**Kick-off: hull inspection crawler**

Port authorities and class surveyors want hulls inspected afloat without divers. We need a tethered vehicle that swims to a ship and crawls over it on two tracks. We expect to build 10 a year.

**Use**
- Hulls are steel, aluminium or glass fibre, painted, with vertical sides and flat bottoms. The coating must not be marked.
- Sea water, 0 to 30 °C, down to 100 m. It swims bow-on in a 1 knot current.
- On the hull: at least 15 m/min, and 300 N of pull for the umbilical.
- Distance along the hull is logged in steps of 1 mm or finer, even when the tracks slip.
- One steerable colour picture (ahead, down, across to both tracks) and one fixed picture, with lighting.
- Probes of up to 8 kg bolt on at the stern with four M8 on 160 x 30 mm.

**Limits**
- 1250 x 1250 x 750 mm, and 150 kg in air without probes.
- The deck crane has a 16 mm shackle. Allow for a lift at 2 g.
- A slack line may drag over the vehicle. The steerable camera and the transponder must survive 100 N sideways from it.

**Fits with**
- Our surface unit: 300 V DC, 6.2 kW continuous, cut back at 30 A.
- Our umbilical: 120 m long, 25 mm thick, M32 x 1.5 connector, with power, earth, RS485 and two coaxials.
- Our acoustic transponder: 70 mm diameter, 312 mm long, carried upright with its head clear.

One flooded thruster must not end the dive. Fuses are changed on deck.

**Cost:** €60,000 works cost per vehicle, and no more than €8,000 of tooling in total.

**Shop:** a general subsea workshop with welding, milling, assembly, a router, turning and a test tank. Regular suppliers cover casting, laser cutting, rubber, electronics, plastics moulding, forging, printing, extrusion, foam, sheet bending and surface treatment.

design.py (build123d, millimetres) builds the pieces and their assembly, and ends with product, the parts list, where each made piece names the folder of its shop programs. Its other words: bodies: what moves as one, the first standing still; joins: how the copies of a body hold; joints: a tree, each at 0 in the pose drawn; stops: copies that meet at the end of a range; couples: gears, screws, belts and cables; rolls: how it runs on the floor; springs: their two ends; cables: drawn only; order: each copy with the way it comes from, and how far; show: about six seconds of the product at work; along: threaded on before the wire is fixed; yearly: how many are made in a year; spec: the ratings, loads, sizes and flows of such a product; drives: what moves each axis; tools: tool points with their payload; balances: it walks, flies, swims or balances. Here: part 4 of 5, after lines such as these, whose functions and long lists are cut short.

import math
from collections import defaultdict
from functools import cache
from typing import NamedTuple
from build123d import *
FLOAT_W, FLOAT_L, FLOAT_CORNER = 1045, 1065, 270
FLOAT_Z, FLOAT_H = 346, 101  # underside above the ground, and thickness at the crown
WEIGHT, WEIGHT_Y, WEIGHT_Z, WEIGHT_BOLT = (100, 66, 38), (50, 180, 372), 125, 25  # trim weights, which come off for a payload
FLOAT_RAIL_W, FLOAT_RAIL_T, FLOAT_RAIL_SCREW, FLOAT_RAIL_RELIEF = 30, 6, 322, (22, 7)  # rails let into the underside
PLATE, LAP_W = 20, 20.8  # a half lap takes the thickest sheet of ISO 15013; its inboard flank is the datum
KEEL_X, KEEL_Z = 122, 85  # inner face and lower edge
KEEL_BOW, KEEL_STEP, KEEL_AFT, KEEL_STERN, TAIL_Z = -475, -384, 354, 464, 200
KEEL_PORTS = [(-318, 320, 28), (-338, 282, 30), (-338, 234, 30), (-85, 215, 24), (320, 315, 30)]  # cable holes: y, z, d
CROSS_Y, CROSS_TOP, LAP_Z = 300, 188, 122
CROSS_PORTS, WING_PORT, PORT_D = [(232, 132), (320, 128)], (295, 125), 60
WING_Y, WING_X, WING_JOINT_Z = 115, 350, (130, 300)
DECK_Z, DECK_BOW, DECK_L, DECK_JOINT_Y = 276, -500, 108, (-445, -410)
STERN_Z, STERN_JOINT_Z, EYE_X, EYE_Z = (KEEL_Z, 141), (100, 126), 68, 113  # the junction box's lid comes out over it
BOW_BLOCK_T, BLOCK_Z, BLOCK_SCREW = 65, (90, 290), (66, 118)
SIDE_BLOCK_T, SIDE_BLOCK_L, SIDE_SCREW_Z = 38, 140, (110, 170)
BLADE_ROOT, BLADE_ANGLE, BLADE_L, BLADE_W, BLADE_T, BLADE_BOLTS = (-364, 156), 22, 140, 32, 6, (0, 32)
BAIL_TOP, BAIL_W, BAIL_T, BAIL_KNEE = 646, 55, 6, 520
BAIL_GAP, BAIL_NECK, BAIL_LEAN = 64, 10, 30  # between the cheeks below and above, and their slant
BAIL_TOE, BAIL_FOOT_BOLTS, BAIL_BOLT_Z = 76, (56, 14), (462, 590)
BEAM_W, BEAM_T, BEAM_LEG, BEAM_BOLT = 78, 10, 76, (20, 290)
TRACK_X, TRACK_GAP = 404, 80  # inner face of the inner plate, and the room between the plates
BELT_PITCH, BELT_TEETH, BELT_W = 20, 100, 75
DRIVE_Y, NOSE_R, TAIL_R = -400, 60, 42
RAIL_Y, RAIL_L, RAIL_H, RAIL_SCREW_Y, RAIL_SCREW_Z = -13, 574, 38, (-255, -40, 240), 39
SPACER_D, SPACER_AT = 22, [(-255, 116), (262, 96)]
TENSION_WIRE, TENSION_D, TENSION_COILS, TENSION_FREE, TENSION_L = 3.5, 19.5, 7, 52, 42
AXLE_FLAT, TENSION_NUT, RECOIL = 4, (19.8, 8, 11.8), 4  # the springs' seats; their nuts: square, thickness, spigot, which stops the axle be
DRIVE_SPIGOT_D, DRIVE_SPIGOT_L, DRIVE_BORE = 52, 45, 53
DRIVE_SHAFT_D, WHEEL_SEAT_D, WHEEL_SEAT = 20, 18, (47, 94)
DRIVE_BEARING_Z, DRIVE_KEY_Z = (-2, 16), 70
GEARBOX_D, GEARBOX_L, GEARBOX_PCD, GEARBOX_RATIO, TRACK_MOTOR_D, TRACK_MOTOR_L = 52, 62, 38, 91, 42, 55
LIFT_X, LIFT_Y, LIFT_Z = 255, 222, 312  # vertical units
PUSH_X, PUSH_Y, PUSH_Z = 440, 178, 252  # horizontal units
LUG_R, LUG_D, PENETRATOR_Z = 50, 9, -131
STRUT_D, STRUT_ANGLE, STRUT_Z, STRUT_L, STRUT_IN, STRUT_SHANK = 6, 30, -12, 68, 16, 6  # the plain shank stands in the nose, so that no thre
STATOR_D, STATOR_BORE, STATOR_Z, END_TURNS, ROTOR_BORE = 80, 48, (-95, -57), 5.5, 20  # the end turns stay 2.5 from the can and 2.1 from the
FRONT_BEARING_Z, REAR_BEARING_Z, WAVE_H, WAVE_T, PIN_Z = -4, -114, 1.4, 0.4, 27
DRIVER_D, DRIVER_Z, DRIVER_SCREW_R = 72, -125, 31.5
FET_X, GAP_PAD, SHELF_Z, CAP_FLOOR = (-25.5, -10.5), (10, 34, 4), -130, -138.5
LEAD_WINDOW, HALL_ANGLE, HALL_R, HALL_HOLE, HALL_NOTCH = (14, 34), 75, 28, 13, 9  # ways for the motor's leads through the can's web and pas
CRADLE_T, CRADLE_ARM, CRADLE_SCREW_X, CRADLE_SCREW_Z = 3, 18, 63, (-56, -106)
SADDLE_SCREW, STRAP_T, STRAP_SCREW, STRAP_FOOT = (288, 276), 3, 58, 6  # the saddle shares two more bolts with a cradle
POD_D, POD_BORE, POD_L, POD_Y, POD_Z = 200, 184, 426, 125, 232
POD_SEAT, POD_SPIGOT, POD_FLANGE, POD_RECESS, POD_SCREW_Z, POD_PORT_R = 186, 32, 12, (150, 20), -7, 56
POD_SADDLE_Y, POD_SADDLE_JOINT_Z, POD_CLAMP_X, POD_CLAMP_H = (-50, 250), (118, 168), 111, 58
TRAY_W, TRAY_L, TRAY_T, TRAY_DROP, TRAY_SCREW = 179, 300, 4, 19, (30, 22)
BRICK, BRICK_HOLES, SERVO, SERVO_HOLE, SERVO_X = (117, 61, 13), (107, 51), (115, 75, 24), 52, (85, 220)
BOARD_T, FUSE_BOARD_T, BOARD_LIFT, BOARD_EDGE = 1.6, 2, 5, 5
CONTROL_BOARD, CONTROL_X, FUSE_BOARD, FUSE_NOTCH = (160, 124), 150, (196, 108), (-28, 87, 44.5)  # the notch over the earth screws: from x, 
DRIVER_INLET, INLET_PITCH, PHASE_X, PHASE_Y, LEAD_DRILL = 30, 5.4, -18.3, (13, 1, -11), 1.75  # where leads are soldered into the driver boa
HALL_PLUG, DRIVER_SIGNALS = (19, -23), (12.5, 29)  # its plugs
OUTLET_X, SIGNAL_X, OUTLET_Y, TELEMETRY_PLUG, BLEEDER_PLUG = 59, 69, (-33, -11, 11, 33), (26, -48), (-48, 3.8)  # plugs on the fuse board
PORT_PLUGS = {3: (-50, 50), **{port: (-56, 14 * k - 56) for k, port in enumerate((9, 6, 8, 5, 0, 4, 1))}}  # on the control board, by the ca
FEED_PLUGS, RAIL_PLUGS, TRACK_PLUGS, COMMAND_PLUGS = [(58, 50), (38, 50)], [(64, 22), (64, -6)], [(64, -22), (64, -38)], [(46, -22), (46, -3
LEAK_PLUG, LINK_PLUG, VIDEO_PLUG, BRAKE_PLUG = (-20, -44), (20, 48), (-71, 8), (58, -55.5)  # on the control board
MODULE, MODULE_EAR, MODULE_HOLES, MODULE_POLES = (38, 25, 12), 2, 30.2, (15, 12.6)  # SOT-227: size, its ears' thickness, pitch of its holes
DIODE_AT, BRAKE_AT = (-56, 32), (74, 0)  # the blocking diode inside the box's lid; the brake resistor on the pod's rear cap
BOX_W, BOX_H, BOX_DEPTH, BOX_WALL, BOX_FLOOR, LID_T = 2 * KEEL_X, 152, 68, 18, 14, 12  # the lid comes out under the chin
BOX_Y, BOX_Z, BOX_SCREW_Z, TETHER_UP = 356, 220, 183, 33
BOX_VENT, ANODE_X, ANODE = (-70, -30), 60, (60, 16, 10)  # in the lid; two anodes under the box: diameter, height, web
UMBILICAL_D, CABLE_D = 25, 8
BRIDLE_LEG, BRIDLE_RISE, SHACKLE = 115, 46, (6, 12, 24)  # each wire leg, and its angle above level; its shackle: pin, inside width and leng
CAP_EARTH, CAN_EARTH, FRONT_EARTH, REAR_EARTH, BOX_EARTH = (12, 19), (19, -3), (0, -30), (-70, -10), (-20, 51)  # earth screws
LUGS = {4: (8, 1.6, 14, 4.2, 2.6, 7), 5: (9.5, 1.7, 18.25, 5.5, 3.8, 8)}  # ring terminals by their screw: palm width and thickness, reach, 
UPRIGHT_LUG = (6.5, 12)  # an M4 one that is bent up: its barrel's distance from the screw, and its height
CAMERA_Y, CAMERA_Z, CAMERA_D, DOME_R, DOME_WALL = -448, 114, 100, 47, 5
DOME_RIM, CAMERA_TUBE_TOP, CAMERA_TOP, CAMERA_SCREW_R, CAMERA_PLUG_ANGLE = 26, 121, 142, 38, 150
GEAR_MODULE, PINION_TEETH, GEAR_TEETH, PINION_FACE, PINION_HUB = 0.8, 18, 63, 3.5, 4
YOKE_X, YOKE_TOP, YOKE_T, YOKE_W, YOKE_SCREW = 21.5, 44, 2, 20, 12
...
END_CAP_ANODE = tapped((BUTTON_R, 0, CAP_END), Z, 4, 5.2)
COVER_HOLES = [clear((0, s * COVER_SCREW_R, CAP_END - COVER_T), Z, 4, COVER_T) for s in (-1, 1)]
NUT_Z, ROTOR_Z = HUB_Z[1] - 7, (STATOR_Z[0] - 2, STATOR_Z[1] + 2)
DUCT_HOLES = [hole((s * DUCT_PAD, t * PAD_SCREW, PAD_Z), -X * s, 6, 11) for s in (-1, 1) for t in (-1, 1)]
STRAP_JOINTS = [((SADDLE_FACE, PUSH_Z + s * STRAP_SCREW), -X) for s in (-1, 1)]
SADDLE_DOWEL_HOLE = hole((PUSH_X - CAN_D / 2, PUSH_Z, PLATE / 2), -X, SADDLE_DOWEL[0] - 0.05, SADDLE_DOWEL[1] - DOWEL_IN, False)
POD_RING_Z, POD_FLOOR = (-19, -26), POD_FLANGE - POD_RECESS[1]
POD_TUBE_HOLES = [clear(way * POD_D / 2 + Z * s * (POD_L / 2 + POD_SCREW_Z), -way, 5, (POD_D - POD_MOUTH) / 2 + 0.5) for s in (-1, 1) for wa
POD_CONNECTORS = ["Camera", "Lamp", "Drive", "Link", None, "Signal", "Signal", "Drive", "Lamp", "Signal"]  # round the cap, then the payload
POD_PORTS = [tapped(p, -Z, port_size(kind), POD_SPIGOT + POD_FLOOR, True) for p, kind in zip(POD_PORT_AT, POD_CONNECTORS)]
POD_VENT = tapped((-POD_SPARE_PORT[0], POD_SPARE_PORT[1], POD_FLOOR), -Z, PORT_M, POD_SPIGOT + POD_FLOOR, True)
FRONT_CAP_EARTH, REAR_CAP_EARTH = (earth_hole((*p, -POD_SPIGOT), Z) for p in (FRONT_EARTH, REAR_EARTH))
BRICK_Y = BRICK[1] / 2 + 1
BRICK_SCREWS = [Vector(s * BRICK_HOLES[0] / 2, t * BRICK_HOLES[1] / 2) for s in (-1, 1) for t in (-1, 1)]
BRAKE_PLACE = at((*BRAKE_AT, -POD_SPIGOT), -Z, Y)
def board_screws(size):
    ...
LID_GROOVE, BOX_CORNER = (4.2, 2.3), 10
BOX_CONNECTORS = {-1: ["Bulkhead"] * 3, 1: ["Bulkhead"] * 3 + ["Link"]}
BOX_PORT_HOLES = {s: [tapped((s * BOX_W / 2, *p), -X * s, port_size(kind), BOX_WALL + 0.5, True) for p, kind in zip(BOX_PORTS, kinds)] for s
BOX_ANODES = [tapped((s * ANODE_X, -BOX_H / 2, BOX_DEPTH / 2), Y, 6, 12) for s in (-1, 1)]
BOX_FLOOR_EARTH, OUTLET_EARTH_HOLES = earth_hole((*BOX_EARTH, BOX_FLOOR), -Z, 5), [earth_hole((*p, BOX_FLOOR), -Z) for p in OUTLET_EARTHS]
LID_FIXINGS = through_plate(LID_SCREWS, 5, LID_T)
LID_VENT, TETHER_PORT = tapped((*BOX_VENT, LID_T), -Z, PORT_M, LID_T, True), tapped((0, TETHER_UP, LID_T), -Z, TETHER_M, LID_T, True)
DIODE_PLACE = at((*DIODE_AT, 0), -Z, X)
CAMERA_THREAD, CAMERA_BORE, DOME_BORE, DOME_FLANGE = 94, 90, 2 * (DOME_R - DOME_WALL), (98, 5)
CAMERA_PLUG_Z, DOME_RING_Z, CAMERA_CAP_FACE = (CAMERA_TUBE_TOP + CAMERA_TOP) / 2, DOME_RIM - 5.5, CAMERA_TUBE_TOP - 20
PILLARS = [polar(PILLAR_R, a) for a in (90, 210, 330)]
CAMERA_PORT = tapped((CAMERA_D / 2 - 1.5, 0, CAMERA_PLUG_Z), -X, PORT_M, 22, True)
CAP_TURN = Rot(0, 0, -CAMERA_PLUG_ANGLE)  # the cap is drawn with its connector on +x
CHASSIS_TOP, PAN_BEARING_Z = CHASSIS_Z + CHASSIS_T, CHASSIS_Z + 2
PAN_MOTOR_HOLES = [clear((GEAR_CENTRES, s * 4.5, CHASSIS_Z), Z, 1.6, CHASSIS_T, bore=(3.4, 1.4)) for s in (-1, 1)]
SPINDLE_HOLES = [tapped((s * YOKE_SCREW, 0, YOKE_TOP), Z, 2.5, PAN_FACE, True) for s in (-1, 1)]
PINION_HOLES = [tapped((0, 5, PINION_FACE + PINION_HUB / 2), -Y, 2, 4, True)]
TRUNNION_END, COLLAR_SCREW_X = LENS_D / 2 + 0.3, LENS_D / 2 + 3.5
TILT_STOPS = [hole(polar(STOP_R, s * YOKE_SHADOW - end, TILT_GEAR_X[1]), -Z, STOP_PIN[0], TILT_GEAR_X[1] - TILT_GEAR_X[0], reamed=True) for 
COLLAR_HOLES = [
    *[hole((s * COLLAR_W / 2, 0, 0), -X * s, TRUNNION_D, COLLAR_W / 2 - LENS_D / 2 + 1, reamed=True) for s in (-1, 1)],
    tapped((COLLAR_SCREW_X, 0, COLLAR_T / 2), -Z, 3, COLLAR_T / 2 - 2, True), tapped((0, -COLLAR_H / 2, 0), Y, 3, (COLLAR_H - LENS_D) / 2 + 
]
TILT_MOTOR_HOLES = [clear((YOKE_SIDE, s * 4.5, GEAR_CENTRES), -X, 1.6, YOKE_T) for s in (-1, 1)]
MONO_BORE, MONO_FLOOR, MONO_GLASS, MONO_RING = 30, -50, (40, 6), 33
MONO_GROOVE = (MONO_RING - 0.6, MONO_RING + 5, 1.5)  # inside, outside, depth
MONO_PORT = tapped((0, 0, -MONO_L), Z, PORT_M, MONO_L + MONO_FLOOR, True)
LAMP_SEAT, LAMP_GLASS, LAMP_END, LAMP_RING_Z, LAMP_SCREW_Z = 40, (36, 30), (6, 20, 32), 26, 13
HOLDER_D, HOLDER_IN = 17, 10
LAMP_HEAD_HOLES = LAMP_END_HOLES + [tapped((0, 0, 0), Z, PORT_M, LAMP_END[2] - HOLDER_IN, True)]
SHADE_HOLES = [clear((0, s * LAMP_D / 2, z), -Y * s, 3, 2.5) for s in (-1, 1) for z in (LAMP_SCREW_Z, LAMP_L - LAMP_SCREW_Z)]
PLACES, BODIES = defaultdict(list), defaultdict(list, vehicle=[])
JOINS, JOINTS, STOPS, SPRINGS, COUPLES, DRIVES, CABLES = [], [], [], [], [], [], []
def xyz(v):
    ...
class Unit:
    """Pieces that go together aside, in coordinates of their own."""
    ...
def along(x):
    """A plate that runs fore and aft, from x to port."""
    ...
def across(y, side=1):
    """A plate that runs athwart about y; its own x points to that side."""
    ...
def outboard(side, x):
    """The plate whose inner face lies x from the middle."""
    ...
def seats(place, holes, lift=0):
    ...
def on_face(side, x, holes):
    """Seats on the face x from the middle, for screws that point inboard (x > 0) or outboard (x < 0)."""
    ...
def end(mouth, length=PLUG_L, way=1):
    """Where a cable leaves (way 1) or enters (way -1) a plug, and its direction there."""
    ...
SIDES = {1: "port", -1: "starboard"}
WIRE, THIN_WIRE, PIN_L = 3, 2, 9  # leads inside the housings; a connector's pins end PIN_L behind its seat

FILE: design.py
def thruster(name, place, hand, twist=0):
    """The duct keeps to place. The cable points twist degrees from its pad; in truth it points where the can's thread seats, within 60 degrees"""
    unit, spin = Unit(name, place), f"{name} propeller"
    motor = Rot(0, 0, twist)
    can = unit.put("Thruster can", motor)
    fixed, _ = unit.bearing(6000, REAR_BEARING_Z, -Z, 20, spin)
    unit.put("Thruster bore circlip", Pos(0, 0, REAR_BEARING_Z - 1.25), -Z, snap=can)
    unit.put("Stator liner", travel=80, glue=can)
    stator = [unit.copy("Stator", motor), unit.copy("Windings", motor)]
    unit.step(stator, Z, 80)
    rotor = unit.part("rotor", body=spin)
    shaft = rotor.put("Thruster shaft")
    magnets = rotor.put("Rotor", way=-Z, travel=70, glue=shaft)
    rotor.bearing(6001, FRONT_BEARING_Z, Z, 80, spin, shaft=shaft)
    rotor.put("Thruster seal sleeve", Pos(0, 0, FRONT_BEARING_Z + 8), travel=70, glue=shaft)  # the compound also seals under it
    unit.take(rotor, Z, 95)
    JOINS.append([fixed, shaft, "press"])  # the inner ring is backed from behind
    unit.put("Thruster shaft circlip", Pos(0, 0, REAR_BEARING_Z - 1.05), -Z, body=spin, snap=shaft)
    unit.put("Wave washer", Pos(0, 0, NOSE_SEAT_END - WAVE_H), travel=70)
    head = unit.part("nose")
    nose = head.put("Thruster nose")
    head.ring(NOSE_BORE, NOSE_RING_Z, -Z, 20)
    for z in (NOSE_TIP - 14, NOSE_TIP - 7):
        head.put("Thruster seal", Pos(0, 0, z), press=nose)
    unit.take(head, Z, 130)
    JOINS.extend([[stator[0], can, "glue"], [nose, can, "glue"]])  # the second is thread lock: the motor's torque passes there, both ways
    web, top = unit.part("web", motor), DRIVER_Z - BOARD_T
    notch = lambda turn, z: polar(DRIVER_D / 2 - 1.5, HALL_ANGLE + turn, z)
    inward, low = polar(1, -45), CAP_FLOOR + 2.2  # the cap's lug points that way, and a loop of core runs on from it to the can's
    web.earth(CAN_WEB_EARTH, Y, (Vector(*CAP_EARTH, low) + inward * LUGS[4][2], inward), ((20, -3, low), (-1, -0.6, 0)), ((3, 3, low), (-0.5, 1, 0)), ((3, 26, low), (0.3, 1, 0)), (notch(-2.5, top), Z),
              ((15, 25, DRIVER_Z + 3.5), (0.5, -1, 0)))
    unit.steps += web.steps
    unit.put("Driver board", motor * at((0, 0, DRIVER_Z), -Z, X), -Z)
    unit.screw(3, 8, [motor * at(p + Z * top, -Z) for p in DRIVER_SCREWS])
    unit.ring(CAP_BORE, CAP_RING_Z, -Z, 20)
    tail = unit.part("cap", motor)
    cap = tail.put("Thruster cap")
    JOINS.extend([pad, cap, "glue"] for pad in tail.fit("Gap pad", [Pos(x, 0, SHELF_Z) for x in FET_X], 30))
    tail.put("Penetrator", END_CAP_PORT.seat(), X)
    tail.earth(END_CAP_EARTH, inward, (END_CAP_PORT.at - X * 6 - Z * 2.5, -X))
    tail.put("Button anode", END_CAP_ANODE.seat(), -Z)
    cover = tail.part("cover")
    cover.put("Thruster cover")
    cover.ring(COVER_BORE, COVER_RING_Z, Z, 10)
    tail.take(cover, -Z, 20)
    tail.screw(4, 8, seats(Location(), COVER_HOLES))
    unit.take(tail, -Z, 30)
    unit.screw(4, 12, [motor * at(h.at + Z * LUG_T[0]) for h in CAN_LUG_HOLES], "Socket")
    unit.put("Propeller pin", at((-12, 0, PIN_Z), X), X, body=spin, press=shaft)
    duct = unit.put("Duct", travel=80)
    struts = unit.fit("Duct strut", [h.seat(STRUT_SHANK - STRUT_IN) for h in NOSE_HOLES], STRUT_L + 20)
    JOINS.extend([strut, duct, "glue"] for strut in struts)
    unit.put(f"{hand} propeller", travel=70, body=spin)
    unit.put("Washer M8", Pos(0, 0, NUT_Z), body=spin)
    unit.put("Lock nut M8", Pos(0, 0, NUT_Z + WASHER_T), body=spin)
    unit.hinge(spin, (0, 0, 0), -Z if hand == "Right" else Z)  # run ahead, either hand blows toward the outlet
    DRIVES.append({"joint": spin, "by": [stator[0], magnets], "rated": 3, "peak": 6, "speed": 6 * 2800})
    for d, finish, (x, y) in ((WIRE, "black plastic", (0, DRIVER_INLET)), (THIN_WIRE, "white plastic", DRIVER_SIGNALS)):  # 300 V; 24 V and RS485
        tail.cable(d, finish, (END_CAP_PORT.at - X * 6, -X), ((24, -4, PENETRATOR_Z - 3), (-1, -0.5, -0.2)), ((x, -y, top), Z))
    coils = STATOR_Z[0] - END_TURNS
    for y in PHASE_Y:
        tail.cable(WIRE - 0.3, "black plastic", ((PHASE_X, -y, DRIVER_Z), Z), ((PHASE_X - 8, -y, coils), (-0.3, 0, 1)))
    tail.cable(THIN_WIRE, "white plastic", (polar(HALL_R, HALL_ANGLE, coils), -Z), (polar(HALL_R + 3.5, HALL_ANGLE + 2, WEB_BACK), polar(0.3, HALL_ANGLE, -1)), (notch(2.5, top), -Z),
               ((12, 27, top - 9), (1, -1, 0)), ((HALL_PLUG[0], -HALL_PLUG[1], top), Z))
    unit.plug = tail.place * END_CAP_PORT.seat()
    return unit


DRIVE_PLUG_LEAN = 35  # aft of upright


def track_drive(name, place, side):
    unit, wheel, rotor = Unit(name, place), f"{SIDES[side]} track", f"{SIDES[side]} track motor"
    nose = unit.put("Drive nose")
    JOINS.extend([dowel, nose, "press"] for dowel in unit.fit("Drive dowel", [Pos(p + Z * NOSE_BACK) for p in MOUNT_DOWELS], 60))
    axle = unit.part("shaft", body=wheel)
    shaft = axle.put("Drive shaft")
    for z, way in zip(DRIVE_BEARING_Z, (-Z, Z)):
        axle.bearing(6004, z, way, 110, wheel, shaft=shaft)
    axle.put("Drive seal sleeve", Pos(0, 0, DRIVE_BEARING_Z[1] + 12), travel=95, glue=shaft)
    unit.take(axle, -Z, 140)
    unit.put("Bore circlip", Pos(0, 0, DRIVE_BEARING_Z[0] - 1.8), -Z, snap=nose)
    for z in (DRIVE_SPIGOT_L - 14, DRIVE_SPIGOT_L - 7):
        unit.put("Drive seal", Pos(0, 0, z), travel=95, press=nose)
    gear = unit.part("gear motor")
    gear.put("Drive adapter")
    for z, way in zip(ADAPTER_RINGS, (Z, -Z)):
        gear.ring(DRIVE_BORE, z, way, 10)
    parts = [gear.copy("Track gearbox"), gear.copy("Track gearbox output", body=wheel), gear.copy("Track motor"), gear.copy("Track motor rotor", body=rotor)]
    gear.step(parts, -Z, 35)
    gear.screw(4, 20, seats(Location(), GEARBOX_SCREWS), "Socket")
    unit.take(gear, -Z, 35)
    unit.put("Drive tube", way=-Z, travel=135)
    unit.screw(4, 20, [at(p + Z * FLANGE_BACK, -Z) for p in FLANGE_SCREWS], "Socket")
    unit.ring(DRIVE_SEAL_BORE, DRIVE_RING_Z, -Z, 10)
    turn = Rot(0, 0, side * (180 - DRIVE_PLUG_LEAN))
    cap = unit.part("cap", turn)
    cap.put("Drive cap")
    unit.plug = cap.connector("Drive", DRIVE_CAP_PORT)
    coil = [(polar(16, a, DRIVE_PLUG_Z - 4), polar(1, a + 90)) for a in (90, 180, 270)]  # slack to join the leads before the cap goes on
    cap.cable(WIRE, "black plastic", (DRIVE_CAP_PORT.at - X * PIN_L, -X), *coil, ((4, -2, GEARBOX_BACK - TRACK_MOTOR_L), (0, 0.5, 1)))
    unit.take(cap, -Z, 30)
    unit.screw(4, 6, seats(turn, DRIVE_CAP_SCREWS, -1), "Set")
    unit.hinge(wheel, (0, 0, 0), Z * side)
    unit.hinge(rotor, (0, 0, 0), Z * side)
    COUPLES.append({"follows": rotor, "drive": wheel, "ratio": GEARBOX_RATIO, "between": [parts[3], parts[1]], "unit": True})
    DRIVES.append({"joint": wheel, "by": parts[2:], "rated": 20, "peak": 40, "speed": 228})
    return unit


def track(vehicle, side):
    name = SIDES[side]
    unit, wheel, idler, slider = Unit(f"{name} track frame"), f"{name} track", f"{name} idler", f"{name} tensioner"
    unit.put("Inner track plate", outboard(side, TRACK_X))
    unit.put("Slide rail", along(side * BELT_X) * Pos(RAIL_Y, RAIL_Z), X * side)
    unit.fit("Track spacer", [at((side * (TRACK_X + PLATE), y, z), X * side) for y, z in SPACER_AT], 30)
    unit.bolt(6, 40, on_face(side, -TRACK_X, TRACK_PLATE_SCREWS))
    axis = at((side * TRACK_X, DRIVE_Y, DRIVE_Z), X * side, -Z)
    drive = track_drive(f"{name} drive", axis, side)
    unit.take(drive, -X * side, 130)
    unit.bolt(6, 30, on_face(side, TRACK_X + PLATE, DRIVE_MOUNT_HOLES))
    unit.fit("Drive key", [axis * at((WHEEL_SEAT_D / 2 - DRIVE_KEY[2], 0, DRIVE_KEY_Z), X, Z)], 15, wheel)
    driven = unit.part("wheel", axis * Pos(0, 0, BELT_X - TRACK_X), wheel)
    sprocket = driven.put("Drive wheel")
    driven.put("Wheel hub", travel=60)
    driven.screw(5, 20, seats(Location(), WHEEL_HUB_HOLES))
    unit.take(driven, X * side, 110)
    unit.put("Wheel circlip", axis * Pos(0, 0, WHEEL_SEAT[1] + 0.15), X * side, body=wheel, snap=f"Drive shaft-{len(PLACES['Drive shaft'])}")
    vehicle.take(unit, X * side, 170)
    for place, joints in ((across(-CROSS_Y, 1), CROSS_JOINTS), (across(CROSS_Y, 1), CROSS_JOINTS)):
        vehicle.barrel_joints(place, [j for j in joints if j[0][0] * side > 0])
    for y in (-WING_Y, WING_Y):
        vehicle.barrel_joints(across(y, side), FOOT_JOINTS)
    centre, tooth = Vector(side * BELT_X, IDLER_Y, IDLER_Z), belt_point(BELT_PITCH * math.ceil(BELT_RUN / BELT_PITCH))[1]
    tail = Unit(f"{name} idler set", at(centre, X, (0, tooth.X, tooth.Y)), idler)
    pulley = tail.put("Idler")
    JOINS.extend([bush, pulley, "press"] for bush in tail.fit("Idler bush", [at(Z * s * IDLER_HUB, Z * s) for s in (-1, 1)], 30))
    axle = vehicle.put("Idler axle", at(centre, X, Y), X * side, 30, slider)
    vehicle.take(tail, X * side, 110)
    belt = vehicle.copy("Track belt", along(side * BELT_X))
    vehicle.steps.append({"put": [belt], "in_place": "wound"})  # the endless belt is slipped over both wheels while the idler stands forward
    cheek = Unit(f"{name} outer plate")
    plate = cheek.put("Outer track plate", outboard(side, TRACK_X + PLATE + TRACK_GAP))
    cheek.put("End bush", axis * at(Z * (PLATE + TRACK_GAP), -Z), -X * side, press=plate)
    vehicle.take(cheek, X * side, 30)
    vehicle.bolt(6, 40, on_face(side, TRACK_X + 2 * PLATE + TRACK_GAP, TRACK_PLATE_SCREWS))
    for s in (-1, 1):  # each screw passes freely through the axle, and draws its nut aft until the spring is TENSION_L long
        line = centre + X * s * (AXLE_END - PLATE / 2)
        pusher = Unit(f"{name} spring {s}", at(line - Y * (AXLE_FLAT + TENSION_L), Y, X))
        nut = pusher.put("Tension nut")
        spring = pusher.put("Tension spring", travel=TENSION_L)
        vehicle.take(pusher, X * s, 30)
        tail_face = at((line.X, TAIL_END, IDLER_Z), Y)
        vehicle.fit("Large washer", [tail_face], 15)
        JOINS.extend([screw, nut, "glue"] for screw in vehicle.screw(6, 70, [tail_face * Pos(0, 0, WASHER_T)]))  # thread lock
        SPRINGS.append({"copy": spring, "from": ["vehicle", pusher.point((0, 0, 0))], "to": [slider, pusher.point(Z * TENSION_L)]})
    JOINTS.append({"name": slider, "type": "slide", "on": "vehicle", "moves": slider, "at": xyz(centre), "axis": xyz(Y), "range": [-RECOIL, 0], "holds_by": "load"})  # the belt ends its travel aft
    STOPS.append({"joint": slider, "at": -RECOIL, "between": [axle, nut]})
    vehicle.hinge(idler, centre, X, slider)
    COUPLES.append({"follows": idler, "drive": wheel, "between": [pulley, sprocket], "belt": belt})
    return drive.plug


def colour_camera():
    unit = Unit("colour camera", Pos(0, CAMERA_Y, CAMERA_Z))
    cap = unit.part("cap", CAP_TURN.inverse())
    unit.put("Camera cap", CAP_TURN.inverse())
    unit.plug = cap.connector("Camera", CAMERA_PORT)
    unit.steps += cap.steps
    unit.ring(CAMERA_BORE, CAMERA_TUBE_TOP - 16.5, -Z, 10)
    unit.fit("Pillar", [at(p + Z * CAMERA_CAP_FACE, -Z) for p in PILLARS], 15)

    works = unit.part("works")
    chassis = works.put("Camera chassis")
    works.put("Stop pin", Pos(0, STOP_R, CHASSIS_TOP - STOP_PIN[1]), -Z, press=chassis)

    def gear_motor(on, face, name, pinion_at, way, steps):
        """An N20 motor on its two screws, and its pinion."""
        parts = [on.copy("Gear motor", face), on.copy("Gear motor shaft", face, name)]
        on.steps.append({"put": parts, "path": [on.way(v) for v in steps]})
        on.screw(1.6, 3, way, "Socket")
        pinion = on.put("Pinion", pinion_at, (face * Pos(Z)).position - face.position, 15, name)
        on.screw(2, 4, seats(pinion_at, PINION_HOLES), "Set", name)
        return parts, pinion

    pan_face = at((GEAR_CENTRES, 0, CHASSIS_TOP), -Z, Y)
    pan_motor, pan_pinion = gear_motor(works, pan_face, "pan pinion", at((GEAR_CENTRES, 0, YOKE_TOP + 1), Z, -Y), seats(Location(), PAN_MOTOR_HOLES), [Z * 20])
    rings = [works.bearing(6802, PAN_BEARING_Z + z, Z, 40, "pan", housing=chassis) for z in (0, 5)]
    head = works.part("head", body="pan")
    spindle = head.put("Pan spindle")
    head.put("Stop pin", Pos(0, -STOP_R, CHASSIS_Z - 0.7 - STOP_PIN[1]), press=spindle)
    yoke = head.put("Yoke", way=-Z)
    head.screw(2.5, 6, [at(h.at - Z * YOKE_T, -Z) for h in SPINDLE_HOLES])
    JOINS.extend([[inner, spindle, "press"] for inner, _ in rings] + [[bush, yoke, "press"] for bush in head.fit("Tilt bush", [at(X * s * YOKE_X, -X * s) for s in (-1, 1)], 8)])
    tilt_face = at((YOKE_X, 0, GEAR_CENTRES), X, Y)
    tilt_motor, tilt_pinion = gear_motor(head, tilt_face, "tilt pinion", tilt_face * Pos(0, 0, YOKE_T + 1.8), seats(Location(), TILT_MOTOR_HOLES), [-X * 10.5, Y * 30])
    eye = head.part("eye", at((0, 0, 0), -Y, X), "tilt")
    collar = eye.put("Lens collar")
    zoom = eye.put("Zoom camera", way=-Z, travel=35)
    eye.screw(3, 3, seats(Location(), COLLAR_HOLES[3:], -0.02), "Set")
    head.take(eye, -Z, 40)
    head.put("Trunnion pin", at(-X * TRUNNION_END, -X), -X, 15, "tilt", press=collar)
    disc = head.part("tilt gear", at((0, 0, 0), X, Z), "tilt")
    tilt_gear = disc.put("Tilt gear")
    JOINS.extend([pin, tilt_gear, "press"] for pin in disc.fit("Stop pin", [at(h.at, h.along) for h in TILT_STOPS], 15))
    head.take(disc, X, 25)
    head.screw(3, 4, seats(at((0, 0, 0), -Y, X), COLLAR_HOLES[2:3], 0.5), "Set", "tilt")
    works.take(head, -Z, 30)
    works.put("Shaft circlip", Pos(0, 0, PAN_BEARING_Z + 10.05), body="pan", snap=spindle)
    unit.take(works, -Z, 50)
    unit.screw(3, 10, [at(p + Z * CHASSIS_Z, -Z) for p in PILLARS])
    unit.put("Camera tube", way=-Z, travel=155)
    unit.ring(DOME_BORE, DOME_RING_Z, -Z, 50)
    unit.put("Dome", way=-Z, travel=60)
    unit.put("Dome bezel", way=-Z, travel=90)

    unit.hinge("pan", (0, 0, 0), Z, range=list(PAN_RANGE))
    unit.hinge("tilt", (0, 0, 0), X, "pan", range=list(TILT_RANGE))
    unit.hinge("pan pinion", (GEAR_CENTRES, 0, 0), Z)
    unit.hinge("tilt pinion", (0, 0, GEAR_CENTRES), X, "pan")
    for axis, motor, pair in (("pan", pan_motor, [pan_pinion, spindle]), ("tilt", tilt_motor, [tilt_pinion, tilt_gear])):
        COUPLES.append({"follows": f"{axis} pinion", "drive": axis, "ratio": -GEAR_TEETH / PINION_TEETH, "between": pair})
        DRIVES.append({"joint": axis, "by": motor, "rated": 0.19, "peak": 0.6, "speed": 50})
    inward, pins = -polar(1, CAMERA_PLUG_ANGLE), polar(CAMERA_PORT.at.X - PIN_L, CAMERA_PLUG_ANGLE, CAMERA_PLUG_Z)
    mouth = (polar(26, CAMERA_PLUG_ANGLE, CAMERA_PLUG_Z), inward)
    unit.cable(THIN_WIRE, "black plastic", (pins, inward), mouth, ((15, -4, 112), (0.5, 0, -1)), ((GEAR_CENTRES, 0, CHASSIS_TOP + 32), (0.4, 0, -1)))
    down = [(pins, inward), mouth, ((0, 0, 105), -Z), ((0, 0, PAN_BEARING_Z + 14), -Z, "pan"), ((0, 0, YOKE_TOP + 2), -Z, "pan"), ((0, 7, YOKE_TOP - 4.3), Y, "pan")]
    unit.cable(THIN_WIRE, "black plastic", *down, ((-9, 19, 35), -X, "pan"), ((-17, 11, GEAR_CENTRES), -Y, "pan"), ((-13, 4, GEAR_CENTRES), (1, -1, 0), "pan"))
    unit.cable(THIN_WIRE, "black plastic", *down, ((0, 29, 20), -Z, "pan"), ((0, 27, 4), (0, -0.7, -1), "tilt"), ((0, 20, 0), -Y, "tilt"))
    unit.lens = zoom
    return unit


def mono_camera():
    unit = Unit("mono camera", at(MONO_AT, -Y, X))
    housing = unit.put("Mono housing")
    foot = Pos(0, 0, MONO_AT[1] - MONO_CLAMP_Y - PLATE / 2)
    unit.put("Mono clamp", foot, -Z, 50, clamp=housing)
    unit.bolt(6, 35, seats(foot, MONO_CLAMP_HOLES[:1]))
    unit.plug = unit.connector("Signal", MONO_PORT)
    unit.put("Mono camera", travel=60, glue=housing)  # once the connector's tails are joined to it
    unit.put(f"O-ring {MONO_RING}x2", Pos(0, 0, -MONO_GROOVE[2] / 2))
    unit.put("Mono port")
    unit.put("Mono bezel")
    unit.cable(WIRE, "black plastic", ((0, 0, PIN_L - MONO_L), Z), ((0, 0, MONO_FLOOR), Z))
    return unit


def lamp(side):
    unit = Unit(f"{SIDES[side]} lamp", at((side * KEEL_OUT, LAMP_Y, LAMP_Z), X * side, (0, -math.cos(math.radians(LAMP_DIP)), -math.sin(math.radians(LAMP_DIP)))))
    unit.put("Lamp base")
    unit.ring(LAMP_GLASS[1], LAMP_RING_Z, Z, 15, 3)
    unit.put("Lamp glass")
    unit.put("Lamp shade", travel=130)
    outer = unit.part("head", at((0, 0, LAMP_L), -Z, X))
    head = outer.put("Lamp head")
    outer.ring(LAMP_GLASS[1], LAMP_RING_Z, Z, 15, 3)
    unit.plug = outer.connector("Lamp", LAMP_HEAD_HOLES[-1])  # its tails are joined to the holder before that goes in
    holder = outer.put("Bulb holder", Pos(0, 0, LAMP_END[2] - HOLDER_IN), glue=head)  # ceramic cement; only the water cools the lamp, so it is not lit on deck
    outer.put("Bulb", Pos(0, 0, LAMP_END[2] - HOLDER_IN + 16), press=holder)
    outer.cable(WIRE, "black plastic", ((0, 0, PIN_L), Z), ((0, 0, LAMP_END[2] - HOLDER_IN), Z))
    unit.take(outer, Z, 90)
    unit.screw(3, 8, seats(Location(), SHADE_HOLES))
    return unit


def pod():
    unit = Unit("pod", at((0, POD_Y, POD_Z), -Y, X))
    unit.put("Pod tube")
    front, rear = unit.part("front cap", Pos(0, 0, POD_L / 2)), unit.part("rear cap", at((0, 0, -POD_L / 2), -Z, -X))
    for cap, piece in ((front, "Front pod cap"), (rear, "Rear pod cap")):
        cap.put(piece)
        for z in POD_RING_Z:
            cap.ring(POD_SEAT, z, -Z, 25, 3)
    unit.plugs = [front.connector(kind, port) if kind else front.put("Depth sensor", port.seat()) for kind, port in zip(POD_CONNECTORS, POD_PORTS)]  # the payload's has a blind plug
    link = POD_PORTS[3].at - Y * 4
    front.earth(FRONT_CAP_EARTH, -X, (link - Z * PIN_L, -Z), ((link.X, link.Y, -POD_SPIGOT - 2), -Z), ((-36, FRONT_EARTH[1], -POD_SPIGOT - 11), X))
    lug = Vector(LUGS[4][2] - FRONT_EARTH[0], FRONT_EARTH[1], POD_SPIGOT + 2 - POD_L)  # the front cap's, from which a core runs on under the tray
    rear.earth(REAR_CAP_EARTH, -Y, (lug, X), (lug + Vector(36, -18, 24), (0.6, -0.2, 1)), ((66, -52, -POD_L / 2), Z), ((REAR_EARTH[0], -48, -POD_SPIGOT - 35), Z))
    shelf = at((0, -TRAY_DROP, -POD_SPIGOT), Y, -Z)
    front.put("Tray", shelf, -Z)
    front.screw(5, 16, [at((s * TRAY_SCREW[0], TRAY_SCREW[1] - TRAY_DROP, -POD_SPIGOT - TRAY_T), -Z) for s in (-1, 1)])
    for x in SERVO_X:
        front.put("Track driver", shelf * at((x, 0, 0), -Z, X), -Y)
        front.screw(4, 8, [shelf * at((x + s * SERVO_HOLE, 0, -3), -Z) for s in (-1, 1)])
    board(front, "Control board", shelf * Pos(CONTROL_X, 0, TRAY_T), CONTROL_BOARD, BOARD_T, 10, Y)
    for s in (-1, 1):
        brick = at((0, s * BRICK_Y, -POD_SPIGOT), -Z, X)
        rear.put("Converter", brick, -Z)
        rear.screw(3, 20, [brick * Pos(p + Z * BRICK[2]) for p in BRICK_SCREWS])
    rear.module("Brake resistor", BRAKE_PLACE)
    unit.take(front, Z, POD_SPIGOT + TRAY_L + 10)
    unit.take(rear, -Z, 60)  # once the converters' leads are joined at the open end
    bonds = POD_TUBE_HOLES[::4]  # one screw at each end bites through the anodising, and earths the tube
    unit.screw(5, 16, unit.toothed_washers(5, seats(Location(), bonds)) + seats(Location(), [h for h in POD_TUBE_HOLES if h not in bonds]))
    unit.put("Vent plug", Pos(0, 0, POD_L / 2) * POD_VENT.seat())  # lets the air out as the caps go in, and takes the vacuum test

    # Leads, in the front cap's coordinates
    deck, under, back = TRAY_T + BOARD_LIFT + BOARD_T - TRAY_DROP, -TRAY_DROP - 14, POD_SPIGOT + BRICK[2] + 6 - POD_L
    plug = lambda p, up=2, aft=0: (-p[1], deck + up, -POD_SPIGOT - CONTROL_X - p[0] - aft)
    for k, port in enumerate(POD_PORTS):
        x, y = port.at.X, port.at.Y
        start = [((x, y, POD_FLOOR - (14 if k == 4 else PIN_L)), -Z), ((x, y, -POD_SPIGOT - 6), -Z)]
        if k in (2, 7):  # the track motors go to their drivers, under the tray
            driver = -POD_SPIGOT - SERVO_X[k == 7]
            front.cable(WIRE, "black plastic", *start, ((x * 1.1, under + 10, -POD_SPIGOT - 16), (0, -1, -0.2)), ((x, under - 12, driver + 30), -Z), ((math.copysign(32.5, x), under, driver), Y))
        else:
            over = [((x * 1.15 + math.copysign(0 if k in (3, 6) else 30, x), 0, -POD_SPIGOT - 17), Y)] if y < -TRAY_DROP else []
            front.cable(WIRE, "black plastic", *start, *over, (plug(PORT_PLUGS[k], 38, -26), -Z), (plug(PORT_PLUGS[k]), -Y))
    for k, (p, finish) in enumerate(((LINK_PLUG, "white plastic"), (VIDEO_PLUG, "grey plastic"), ((VIDEO_PLUG[0] + 4, VIDEO_PLUG[1]), "grey plastic"))):  # the link's RS485 pair and its two coaxials
        pin = POD_PORTS[3].at + polar(4.5, 120 + 50 * k)
        front.cable(THIN_WIRE, finish, (pin - Z * PIN_L, -Z), ((pin.X, pin.Y, -POD_SPIGOT - 4), -Z), ((-62 - 3 * k, -2, -POD_SPIGOT - 15), Y), (plug(p, 44 - 3 * k, -22), (-p[1] / 100 + 0.5, 0, -1)), (plug(p), -Y))
    tail = -POD_SPIGOT - TRAY_L
    front.cable(THIN_WIRE, "white plastic", (plug(LEAK_PLUG), Y), (plug(LEAK_PLUG, 24, 30), -Z), ((60, deck + 14, tail + 20), -Z), ((55, -TRAY_DROP, tail - 18), -Y), ((30, -75, tail - 10), (-1, -1, 0.5)),
                ((0, 1.5 - POD_BORE / 2, tail + 30), Z))  # the leak probe: two bare ends on the pod's floor
    for s in (-1, 1):  # both leads of the brake resistor
        x, y, pin = -BRAKE_AT[0] + MODULE_POLES[1] / 2, s * MODULE_POLES[0] / 2, (BRAKE_PLUG[0] + s * 2.54, BRAKE_PLUG[1])
        front.cable(WIRE, "brown plastic", ((x, y, POD_SPIGOT + MODULE[2] + 2 - POD_L), Z), ((-35, 56 + 3 * s, back + 45), (1, 0.3, 0.8)), (plug(pin, 50 + 3 * s, 28), (0.5, -0.2, 1)), (plug(pin), -Y))
    for s, feed, rail, power, command in zip((-1, 1), FEED_PLUGS, RAIL_PLUGS, TRACK_PLUGS, COMMAND_PLUGS):
        for x, p, finish in ((5 - BRICK[0] / 2, feed, "red plastic"), (BRICK[0] / 2 - 5, rail, "orange plastic")):  # 300 V to a converter, and 24 V back
            front.cable(WIRE, finish, ((x, s * BRICK_Y + 11, back), Z), ((x * 0.7, 34 + s * 5, back + 40), Z), (plug(p, 44 + s * 4, 26), Z), (plug(p), -Y))
        for k, (p, finish) in enumerate(((power, "orange plastic"), (command, "black plastic"))):  # 24 V and commands to a track driver
            x, driver = s * (10 + 8 * k), -POD_SPIGOT - SERVO_X[s < 0] - 20 + 10 * k
            front.cable(WIRE, finish, (plug(p), Y), (plug(p, 28 + 6 * k, 24), -Z), ((x, deck + 20, tail + 10), -Z), ((x, -TRAY_DROP, tail - 20), -Y), ((s * 25 + x, under - 22, tail + 20), Z),
                        ((s * 32.5, under - 15 - 4 * k, driver - 15), Z), ((s * 32.5, under, driver), Y))
    return unit


def board(unit, piece, floor, size, t, screw, way):
    """A board on four spacers."""
    unit.fit("Board spacer", [floor * Pos(p) for p in board_screws(size)], 15)
    unit.put(piece, floor * Pos(0, 0, BOARD_LIFT), way, 70)
    unit.screw(3, screw, [floor * Pos(p + Z * (BOARD_LIFT + t)) for p in board_screws(size)])

def junction_box():
    unit = Unit("junction box", at((0, BOX_Y, BOX_Z), Y, -X))
    unit.put("Junction box")
    unit.earth(BOX_FLOOR_EARTH, X, ((4, TETHER_UP + 6, BOX_DEPTH), -Z), ((BOX_EARTH[0] + 32, BOX_EARTH[1], BOX_FLOOR + 16), -Z))
    board(unit, "Fuse board", Pos(0, 0, BOX_FLOOR), FUSE_BOARD, FUSE_BOARD_T, 12, Z)
    unit.plugs = {-s: [unit.connector(kind, port) for kind, port in zip(BOX_CONNECTORS[s], ports)] for s, ports in BOX_PORT_HOLES.items()}
    outlets = [(s, port) for s, ports in BOX_PORT_HOLES.items() for port in ports]
    for k, ((s, port), h) in enumerate(zip(outlets, OUTLET_EARTH_HOLES)):  # from each outlet's sixth contact, round the corner and along the upper wall to its own screw
        pin, wall, z = port.at + Z * 3.5, h.at.Y + UPRIGHT_LUG[0], BOX_DEPTH - (17 + 3 * k if s < 0 else 3 * k - 2)
        way = [(pin + port.along * PIN_L, port.along), (pin + port.along * (BOX_WALL + 2), port.along)]
        way += [((s * 92, min(pin.Y + 18, 43), (pin.Z + z) / 2), (0, 1, (z - pin.Z) / 30))] if pin.Y < TETHER_UP or pin.Z < z - 9 else []
        way += [((s * 80, wall, z), -X * s), ((h.at.X + s * 9, wall, z), -X * s), ((h.at.X, wall, z - 9), -Z)] if abs(h.at.X - s * 80) > 12 else []
        unit.earth(h, Y, *way, upright=True)
    unit.fit("Anode", seats(Location(), BOX_ANODES), 30)  # on seats that are masked from the anodising
    unit.screw(6, 20, seats(Location(), BOX_ANODES, ANODE[2]))
    unit.put("Lid ring", Pos(0, 0, BOX_DEPTH - LID_GROOVE[1] / 2))
    top = Pos(0, 0, BOX_DEPTH)
    lid = unit.part("lid", top)
    lid.put("Box lid")
    lid.step([lid.copy(piece, TETHER_PORT.seat()) for piece in ("Tether socket", "Tether relief")], Z, 30)
    lid.module("Blocking diode", DIODE_PLACE)
    unit.take(lid, Z, 30)  # once the socket's tails are joined; they are long enough to lay the lid aside
    unit.screw(5, 20, seats(top, LID_FIXINGS))
    unit.put("Vent plug", top * LID_VENT.seat())
    unit.tether = lid.place * TETHER_PORT.seat()
    deck, high = BOX_FLOOR + BOARD_LIFT + FUSE_BOARD_T, BOX_DEPTH - 13
    anode, cathode = (Vector(DIODE_AT[0] + MODULE_POLES[0] / 2, DIODE_AT[1] + s * MODULE_POLES[1] / 2, BOX_DEPTH - MODULE[2] - 1) for s in (1, -1))
    terminal = lambda s: [((s * 3.75, TETHER_UP, deck + 14), -Z), ((s * 3.75, TETHER_UP, deck), -Z)]
    unit.cable(WIRE + 1, "red plastic", ((-6, TETHER_UP + 4, BOX_DEPTH), -Z), ((-20, anode.Y, high), -X), (anode + X * 3.5, -X))  # plus, by the diode
    unit.cable(WIRE + 1, "red plastic", (cathode - Y * 3.5, -Y), ((-38, 6, high), X), ((-24, 20, high - 3), (0.5, 1, 0)), *terminal(-1))
    unit.cable(WIRE + 1, "black plastic", ((0, TETHER_UP - 3, BOX_DEPTH), -Z), ((22, 16, high - 3), (1, -0.5, 0)), ((42, 25, high - 5), Y), ((22, 36, high - 6), -X), *terminal(1))
    unit.cable(THIN_WIRE, "red plastic", (anode - Z, -Z), ((anode.X, 22, high - 6), -Y), ((*BLEEDER_PLUG, deck + 18), -Z), ((*BLEEDER_PLUG, deck + 2), -Z))  # to the inlet's bleeder
    unit.cable(THIN_WIRE, "white plastic", ((2, TETHER_UP - 6, BOX_DEPTH), -Z), ((TELEMETRY_PLUG[0], 8, high), -Y), ((TELEMETRY_PLUG[0], -30, high - 6), -Y), ((*TELEMETRY_PLUG, deck + 2), -Z))
    link = BOX_PORT_HOLES[1][-1]
    for y in (-2, 2):  # the two coaxials run straight through to the pod's connector
        pin = link.at + Vector(-PIN_L, y, 4)
        unit.cable(THIN_WIRE, "grey plastic", ((6, TETHER_UP + y, BOX_DEPTH), -Z), ((45, TETHER_UP + y, high), X), (pin - X * (BOX_WALL - PIN_L + 2), X), (pin, X))
    for s, ports in BOX_PORT_HOLES.items():
        for port, y in zip(ports, OUTLET_Y):
            for d, finish, x, beside in ((WIRE, "black plastic", OUTLET_X, -1.5), (THIN_WIRE, "white plastic", SIGNAL_X, 1.5)):  # 300 V; 24 V and RS485
                pin = port.at + Y * beside
                unit.cable(d, finish, (pin + port.along * PIN_L, port.along), (pin + port.along * (BOX_WALL + 2), port.along), ((s * (x + 9), (pin.Y + 2 * y) / 3, deck + 26), (-s, (y - pin.Y) / 30, 0)), ((s * x, y, deck), -Z))
    return unit


def spring_post(unit, foot, height, length):
    """A screw that a nut locks, for a spring's hook."""
    unit.fit("Nut M4", [foot], 10)
    unit.screw(4, length, [foot * Pos(0, 0, height)], "Socket")


def odometer(vehicle):
    pivot, pins = Vector(KEEL_OUT + (PIVOT_SLEEVE[1] + PIVOT_SLEEVE_L - ODO_ARM_T) / 2, *ODO_PIVOT), (ODO_PIVOT, ODO_STOP_AT)
    arm = Unit("odometer", at(pivot, X, Y), "odometer arm")
    arm.put("Odometer arm")
    face = at((*ODO_HUB, ODO_ARM_T), -Z, polar(1, ENCODER_TURN))
    arm.step([arm.copy("Encoder", face), arm.copy("Encoder shaft", face, "odometer wheel")], Z, 35)
    arm.screw(3, 16, seats(Location(), ODO_ENCODER_HOLES), "Socket")
    wheel = arm.part("wheel", face * Pos(0, 0, 30 - ODO_WHEEL_W), "odometer wheel")
    wheel.put("Odometer wheel")
    wheel.put(f"O-ring {ODO_TYRE_BORE}x{ODO_TYRE}", Pos(0, 0, 2 + ODO_TYRE / 2))
    arm.take(wheel, -Z, 25)
    arm.screw(4, 8, [face * Pos(0, 0, 30 - ODO_WHEEL_W) * ODO_WHEEL_HOLES[0].seat()], "Set", "odometer wheel")
    spring_post(arm, at(ODO_HORN_AT, -Z), 15.6, 25)
    feet = [at((KEEL_OUT, *p), X) for p in pins]
    vehicle.fit("Pivot sleeve", feet, 20)
    vehicle.take(arm, X, 40)
    vehicle.fit("Float washer", [foot * Pos(0, 0, PIVOT_SLEEVE_L) for foot in feet], 15)
    vehicle.screw(6, 70, [foot * Pos(0, 0, PIVOT_SLEEVE_L + 1.5) for foot in feet])
    vehicle.nuts(6, [at((KEEL_X, *p), -X) for p in pins])
    horn, anchor = pivot + Vector(-9.5, ODO_HORN_AT.X, ODO_HORN_AT.Y), Vector(pivot.X - 9.5, *ODO_ANCHOR)
    spring_post(vehicle, at((KEEL_OUT, *ODO_ANCHOR), X), 21, 35)
    way = (horn - anchor).normalized()
    spring = vehicle.put("Odometer spring", at(anchor + way * 2, way), way.cross(X), 15)
    vehicle.hinge("odometer arm", pivot, X, range=list(ODO_SWING))
    arm.hinge("odometer wheel", (*ODO_HUB, 0), Z, "odometer arm")
    STOPS.extend({"joint": "odometer arm", "at": angle, "between": ["Odometer arm-1", "Pivot sleeve-2"]} for angle in ODO_SWING)
    SPRINGS.append({"copy": spring, "from": ["vehicle", xyz(anchor + way * 2)], "to": ["odometer arm", xyz(horn - way * 2)]})
    return arm.place * face * ENCODER_GLAND


# The frame: the keels drop into the cross plates, and the rest is screwed to them
vehicle = Unit("vehicle")
for piece, y in (("Front cross plate", -CROSS_Y), ("Rear cross plate", CROSS_Y)):
    vehicle.take(vehicle.plate(piece, across(y), CROSS_JOINTS), Z, 10)
for side in SIDES:
    vehicle.take(vehicle.plate("Keel", outboard(side, KEEL_X), KEEL_LAP_JOINTS + KEEL_DECK_JOINTS), Z, 120)
    vehicle.barrel_joints(outboard(side, KEEL_X), KEEL_LAP_JOINTS, LAP_Z - KEEL_Z, 70)
    for y in (-WING_Y, WING_Y):
        vehicle.take(vehicle.plate("Wing", across(y, side), WING_KEEL_JOINTS + FOOT_JOINTS + WING_RAIL_JOINTS), X * side, 30)
        vehicle.barrel_joints(across(y, side), WING_KEEL_JOINTS)
    blade = along(side * (KEEL_X - BLADE_T / 2) - BLADE_T / 2) * at(BLADE_ROOT, Z, BLADE_WAY)
    vehicle.put("Guard blade", blade, -X * side)
    vehicle.bolt(6, 35, on_face(side, KEEL_OUT, KEEL_BLADE_HOLES))
    vehicle.fit("Lock nut M6", on_face(side, BLADE_T - KEEL_X, KEEL_BLADE_HOLES), 15)

lamps = {side: lamp(side) for side in SIDES}
for side, unit in lamps.items():
    vehicle.take(unit, X * side, 30)
    vehicle.bolt(8, 35, [at((side * KEEL_X, LAMP_Y, LAMP_Z), -X * side)])

for side, y in ((1, WEIGHT_Y[1]), *((-1, y) for y in WEIGHT_Y)):  # three to starboard and aft, against transponder and cameras
    face, back = (KEEL_OUT, KEEL_X) if y > CROSS_Y else (KEEL_X, KEEL_OUT)  # the aftmost lies outside, beside the junction box
    way = X * side * (face - back) / PLATE
    weight = at((side * face, y, WEIGHT_Z), way, Y)
    vehicle.put("Trim weight", weight, way)
    vehicle.bolt(8, 75, [at((side * back, y + s * WEIGHT_BOLT, WEIGHT_Z), -way) for s in (-1, 1)])
    vehicle.fit("Lock nut M8", vehicle.washers(8, [weight * Pos(s * WEIGHT_BOLT, 0, WEIGHT[2]) for s in (-1, 1)], 20), 20)
vehicle.take(vehicle.block("Bow block", at((0, PLATE / 2 - CROSS_Y + BOW_BLOCK_T, 0), -Y, X), BOW_BLOCK_HOLES), Z, 270)
for side in SIDES:
    vehicle.take(vehicle.block("Side block", at((side * (KEEL_OUT + SIDE_BLOCK_T / 2) + SIDE_BLOCK_T / 2, PLATE / 2 - CROSS_Y + SIDE_BLOCK_L / 2, 0), -X, -Y), SIDE_BLOCK_HOLES), X * side, 30)
vehicle.bolt(8, 35, seats(across(-CROSS_Y), BOW_BLOCK_SCREWS + SIDE_BLOCK_SCREWS))
for y in POD_SADDLE_Y:
    vehicle.take(vehicle.plate("Pod saddle", across(y), between_keels(POD_SADDLE_JOINT_Z)), Z, 260)
    vehicle.barrel_joints(across(y), between_keels(POD_SADDLE_JOINT_Z))
odometer_plug = odometer(vehicle)
BEACON_CLAMP = at((BEACON_X, 0, BEACON_CLAMP_Z), Z, Y)
beacon = vehicle.plate("Transponder clamp", BEACON_CLAMP, BEACON_CLAMP_JOINTS)
beacon.put("Transponder", Pos(0, 0, BEACON_Z[0] - BEACON_CLAMP_Z), Z, 125, clamp="Transponder clamp-1")
beacon.bolt(6, 35, seats(Location(), BEACON_CLAMP_HOLES[:1]))
vehicle.take(beacon, X, 60)
vehicle.barrel_joints(BEACON_CLAMP, BEACON_CLAMP_JOINTS)
electronics = pod()
vehicle.take(electronics, Z, 230)
for y in POD_SADDLE_Y:
    vehicle.put("Pod clamp", across(y), Z, 120)
    JOINS.append([f"Pod saddle-{len(PLACES['Pod clamp'])}", "Pod tube-1", "clamp"])
    vehicle.bolt(6, 80, seats(across(y), POD_CLAMP_HOLES), "Socket")
junction = junction_box()
vehicle.take(junction, Z, 190)
STERN = across(KEEL_STERN - PLATE / 2)
stern = vehicle.plate("Stern plate", STERN, between_keels(STERN_JOINT_Z))
stern.fit("Eye bolt", [at((h.at.X, h.at.Y, 0), -Z, Y) for h in STERN_EYE_HOLES], 40)
stern.fit("Lock nut M8", stern.washers(8, seats(Location(), STERN_EYE_HOLES)), 20)
vehicle.take(stern, Y, 50)
vehicle.barrel_joints(STERN, between_keels(STERN_JOINT_Z))
BRIDLE_WAY, BRIDLE_EYES = Vector(0, math.cos(math.radians(BRIDLE_RISE)), math.sin(math.radians(BRIDLE_RISE))), {}
for side in SIDES:  # each shackle's pin is screwed in through its eye, where it is captive
    shackle = at(Vector(side * EYE_X, KEEL_STERN + 18, EYE_Z) + BRIDLE_WAY * 6.9, X * side, BRIDLE_WAY)
    vehicle.put("Shackle", shackle, BRIDLE_WAY)
    vehicle.put("Shackle pin", shackle, X * side)
    BRIDLE_EYES[side] = shackle.position + BRIDLE_WAY * (SHACKLE[2] + SHACKLE[0])

bail = Unit("bail", Pos(0, 0, FLOAT_Z))
bail.put("Bail beam")
for turn in (0, 180):
    bail.put("Bail cheek", Rot(0, 0, turn))
BAIL_FEET = [Vector(s * BAIL_FOOT_BOLTS[0], t * BAIL_FOOT_BOLTS[1]) for s in (-1, 1) for t in (-1, 1)]
bail.screw(8, 30, [Pos(p + Z * BAIL_T) for p in BAIL_FEET])
bail.fit("Lock nut M8", [at(p - Z * BEAM_T, -Z) for p in BAIL_FEET], 20)
for piece, gap, z, length in (("Long bail spacer", BAIL_GAP, BAIL_BOLT_Z[0], 90), ("Short bail spacer", BAIL_NECK, BAIL_BOLT_Z[1], 35)):
    bail.put(piece, at((-gap / 2, 0, z - FLOAT_Z), X), Y, 45)
    bail.screw(10, length, [at((-gap / 2 - BAIL_T, 0, z - FLOAT_Z), -X)], "Socket")
    bail.fit("Lock nut M10", [at((gap / 2 + BAIL_T, 0, z - FLOAT_Z), X)], 25)
vehicle.take(bail, Z, 90)
for side in SIDES:
    vehicle.bolt(8, 30, on_face(side, KEEL_OUT, KEEL_BEAM_HOLES))
    vehicle.bolt(6, 30, on_face(side, KEEL_OUT, KEEL_BOX_HOLES))

# The deck with both cameras
DECK = Pos(0, 0, DECK_Z)
deck, colour, mono = Unit("deck"), colour_camera(), mono_camera()
deck.put("Deck", DECK)
deck.put("Camera spacer", Pos(0, CAMERA_Y, CAMERA_Z + CAMERA_TOP), -Z)
deck.take(colour, -Z, 30)
deck.take(mono, -Y, 170)
deck.bolt(6, 50, seats(DECK, DECK_CAMERA_HOLES))
deck.bolt(6, 35, seats(DECK, DECK_MONO_HOLES))
vehicle.take(deck, Z, 290)
for side in SIDES:
    vehicle.barrel_joints(outboard(side, KEEL_X), KEEL_DECK_JOINTS)

# Thrusters, in pairs of opposite hand; then the tracks
thrusters, drive_plugs = {}, {}
for side in SIDES:
    for row, fore in (("front", -1), ("rear", 1)):
        cradle = at((side * LIFT_X, fore * (WING_Y + PLATE / 2), LIFT_Z), Y * fore, -X * fore)
        unit = thrusters[side, row] = thruster(f"{row} {SIDES[side]}", at((side * LIFT_X, fore * LIFT_Y, LIFT_Z), Z, -X * fore), "Right" if side == fore else "Left", 90 + 90 * side * fore)
        JOINS.extend([insert, f"Duct-{len(PLACES['Duct'])}", "press"] for insert in unit.fit("Duct insert", seats(Location(), DUCT_HOLES), 20))
        unit.put("Cradle", unit.place.inverse() * cradle, Y, 130)
        unit.screw(5, 12, seats(Location(), DUCT_HOLES, CRADLE_T))
        vehicle.take(unit, Z, 200)
        for s, bolts in CRADLE_BOLTS.items():
            saddled = fore > 0 and s > 0  # these two also hold the side thruster's saddle
            if saddled:
                saddle = vehicle.plate("Thruster saddle", across(WING_Y - PLATE, side), STRAP_JOINTS, 6)
                saddle.put("Saddle dowel", SADDLE_DOWEL_HOLE.seat(-SADDLE_DOWEL_HOLE.depth), X, press=f"Thruster saddle-{len(PLACES['Thruster saddle'])}")
                vehicle.take(saddle, X * side, 90)
            vehicle.screw(6, 55 if saddled else 35, [at((side * x, fore * (WING_Y + PLATE / 2 + CRADLE_T), z), Y * fore) for x, z in bolts])
            vehicle.nuts(6, [at((side * x, fore * (WING_Y - PLATE / 2 - PLATE * saddled), z), -Y * fore) for x, z in bolts])
    vehicle.bolt(6, 55, [at((side * SADDLE_SCREW[0], WING_Y - 1.5 * PLATE, SADDLE_SCREW[1]), -Y)])
    vehicle.nuts(6, [at((side * SADDLE_SCREW[0], WING_Y + PLATE / 2, SADDLE_SCREW[1]), Y)])
    unit = thrusters[side, "side"] = thruster(f"{SIDES[side]} side", at((side * PUSH_X, PUSH_Y, PUSH_Z), Y, -Z), "Right" if side > 0 else "Left", side * 90)
    vehicle.take(unit, X * side, 120)
    strap = at((side * PUSH_X, WING_Y - PLATE, PUSH_Z), X * side, Z)
    vehicle.put("Thruster strap", strap, X * side, 60, clamp=f"Thruster can-{len(PLACES['Thruster can'])}")
    vehicle.screw(6, 30, [strap * Pos(s * STRAP_SCREW, 0, -STRAP_FOOT) for s in (-1, 1)])
    drive_plugs[side] = track(vehicle, side)

# The float, on its two rails
for side in SIDES:
    vehicle.put("Float rail", Pos(0, 0, FLOAT_Z) * Rot(0, 0, 90 - 90 * side))
    for y in (-WING_Y, WING_Y):
        vehicle.barrel_joints(across(y, side), WING_RAIL_JOINTS, FLOAT_RAIL_T, 35)
top = Unit("float", Pos(0, 0, FLOAT_Z))
foam = top.put("Float")
JOINS.extend([sleeve, foam, "glue"] for sleeve in top.fit("Float sleeve", seats(Location(), FLOAT_BOLTS, -FLOAT_SLEEVE_L), FLOAT_H))
for s in (-1, 1):
    top.put("Chin", at((0, s * FLOAT_L / 2, 0), -Y * s, X * s), -Z, glue=foam)
    rim = Rot(0, 0, 90 - 90 * s) * Pos(FLOAT_W / 2, 0, FENDER_UP)
    top.put("Side fender", rim, X * s, glue=foam)
    top.screw(6.3, 38, seats(rim, SIDE_FENDER_HOLES, -0.5), "Tapping")
    for t in (-1, 1):
        corner = at((0, 0, FENDER_UP), Z * s * t, X * s)
        top.put("Corner fender", corner, Vector(s, t).normalized(), glue=foam)
        top.screw(6.3, 38, seats(corner, CORNER_FENDER_HOLES, -0.5), "Tapping")
JOINS.extend([insert, foam, "glue"] for insert in top.fit("Guard insert", [RING_PLACE * Pos(p) for p in RING_SCREWS], 50))
guard = top.part("guard", RING_PLACE)
ring = guard.put("Guard ring")
hoops = [guard.put(piece, Rot(0, 0, turn), weld=ring) for piece, turn in (("Low hoop", 45), ("High hoop", 135))]
JOINS.append([*hoops, "weld"])  # where they cross
top.take(guard, Z, 30)
top.screw(5, 16, [RING_PLACE * Pos(p + Z * RING_T) for p in RING_SCREWS])
vehicle.take(top, Z, 370)
vehicle.fit("Float washer", seats(top.place, FLOAT_BOLTS), 50)
vehicle.screw(6, 70, seats(top.place, FLOAT_BOLTS, 1.5))

# Supply, drivers and cables; the surface unit with its stop button, contactor, soft start and insulation monitor is left out
#   300 V DC, 30 A, to which the surface unit holds the drives: umbilical (25 mm, three cores of 6 mm2, a pair for RS485, two coaxials) by its plug
#     and inlet (600 V 40 A) and a blocking diode to the fuse board in the junction box, whose 940 uF take 33 J from braking propellers before the bus
#     reaches 400 V; each driver reads the bus and ends its braking at 370 V. The diode keeps that charge from the inlet's pins, which 200 k empty in 10 ms
#   Video: both cameras by the control board to two coaxials, which run through the link and the junction box to the umbilical's
#   Earth: the third core to its screw in the box; from seven more screws there by each outlet's sixth contact and a core of its cable to lugs on each
#     thruster's cap and can, and on both caps of the pod; it also ties all of them to the box's two anodes
#   300 V, 3.7 A each and 7.4 A peak: six outlets of 600 V 10 A with fuses of 6.3 A, each by a cable of 8 mm (3 x 1 mm2, 24 V and the RS485 pair) to a
#     thruster's driver board, which feeds its three phases and reads its Hall sensors and leak pins
#   24 V, 0.9 A: a module on the fuse board to the six drivers' logic, which returns by the 300 V minus; at each outlet a diode, a resistor and a
#     resetting fuse in it, and a blocking unit in each RS485 line, keep a flooded thruster from the others
#   300 V, 3 A: the seventh outlet, with RS485, by the link to the pod's control board and on to its two converters; they, a small converter and three
#     optocouplers, all with reinforced insulation, part all that follows from the 300 V
#   24 V, 21 A: first converter to both track drivers (10 A peak each); each drives a track motor and reads its Halls and encoder by one cable.
#     The control board gives this rail 2200 uF, and at 27 V switches it to the brake resistor, which takes 220 W; both tracks return 180 W at most
#   24 V, 21 A: second converter to the control board's two lamp dimmers (6.3 A each), each with a cable to its lamp, and at 1.5 A,
#     with the track drivers' RS485, to the payload's socket; all three fuses reset themselves, so the pod is opened only for repair, on the bench
#   12 V, 1 A: control board to both cameras and the LED ring, and by two bridges to the pan and tilt motors, whose encoders it counts
#   5 V and 3.3 V, 0.5 A: control board to its processor, compass, attitude and humidity sensors, leak probe, depth sensor and the odometer's encoder
#   The stop button opens the 300 V contactor; without telemetry the watchdog stops all eight drives
#   The thrusters' control shares out at most 17.6 A among the six, which with the pod's 3 A makes 6.2 kW
#   The control board holds both lamp dimmers off whenever the depth sensor reads less than the depth that is set in the test tank
#   Ties through the frame's holes hold the cables, and are not drawn
BLACK, BLUE = "black rubber", "#1c6fc4 plastic"
OVER = 318  # the front cables pass over the bow block at this height
for side in SIDES:
    P = lambda x, y, z: Vector(side * x, y, z)
    box, (inner, outer), wing = junction.plugs[side], CROSS_PORTS, WING_PORT
    vehicle.cable(CABLE_D, BLUE, end(thrusters[side, "rear"].plug, PENETRATOR_L), (P(362, 245, 160), P(0, 1, -0.8)), (P(outer[0], CROSS_Y, outer[1]), Y), (P(295, 385, 150), P(-0.4, 0.2, 1)), end(box[0], way=-1))
    vehicle.cable(CABLE_D, BLUE, end(thrusters[side, "front"].plug, PENETRATOR_L), (P(362, -197, 158), P(0, 1, -0.8)), (P(wing[0], -WING_Y, wing[1]), P(-0.3, 1, 0)), (P(wing[0] - 12, WING_Y, wing[1] - 8), Y),
                  (P(inner[0] - 8, CROSS_Y, inner[1] - 10), Y), (P(240, 400, 108), P(0.2, 1, 0)), (P(260, 450, 170), Z), end(box[1], way=-1))
    vehicle.cable(CABLE_D, BLUE, end(thrusters[side, "side"].plug, PENETRATOR_L), (P(328, 50, 200), -Z), (P(wing[0] + 10, WING_Y, wing[1] + 6), P(-0.2, 1, 0)), (P(inner[0] + 10, CROSS_Y, inner[1] + 6), Y),
                  (P(300, 440, 125), P(0.4, 1, 0.3)), (P(305, 460, 205), P(-0.4, -0.3, 1)), end(box[2], way=-1))
    _, lamp_port, drive_port, _, _ = [Vector(side * (KEEL_X + PLATE / 2), y, z) for y, z, _ in KEEL_PORTS]
    vehicle.cable(CABLE_D, BLACK, end(electronics.plugs[8 if side > 0 else 1]), (P(42, -190, OVER - 6), P(0.1, -1, 0.6)), (P(48, -290, OVER), -Y), (P(80, -336, 300), P(1, -0.3, -0.5)), (lamp_port, X * side), (P(215, -345, 250), P(1, -0.1, -0.7)),
                  (P(340, -350, 190), X * side), (P(392, -395, 194), -Y), end(lamps[side].plug, way=-1))
    vehicle.cable(CABLE_D, BLACK, end(electronics.plugs[7 if side > 0 else 2]), (P(64, -182, 280), Z), (P(70, -225, OVER), -Y), (P(72, -280, OVER), -Y), (P(66, -322, 275), -Z), (drive_port - X * side * 12, X * side), (P(200, -328, 232), P(1, 0.1, -0.1)), end(drive_plugs[side], way=-1))
vehicle.cable(CABLE_D, BLACK, end(electronics.plugs[0]), ((-10, -215, OVER + 10), -Y), ((-30, -300, OVER + 14), (-0.5, -1, 0)), ((-100, -340, 325), (-0.2, -0.2, -1)), ((-112, -358, 262), (0, -0.6, -1)), end(colour.plug, way=-1))
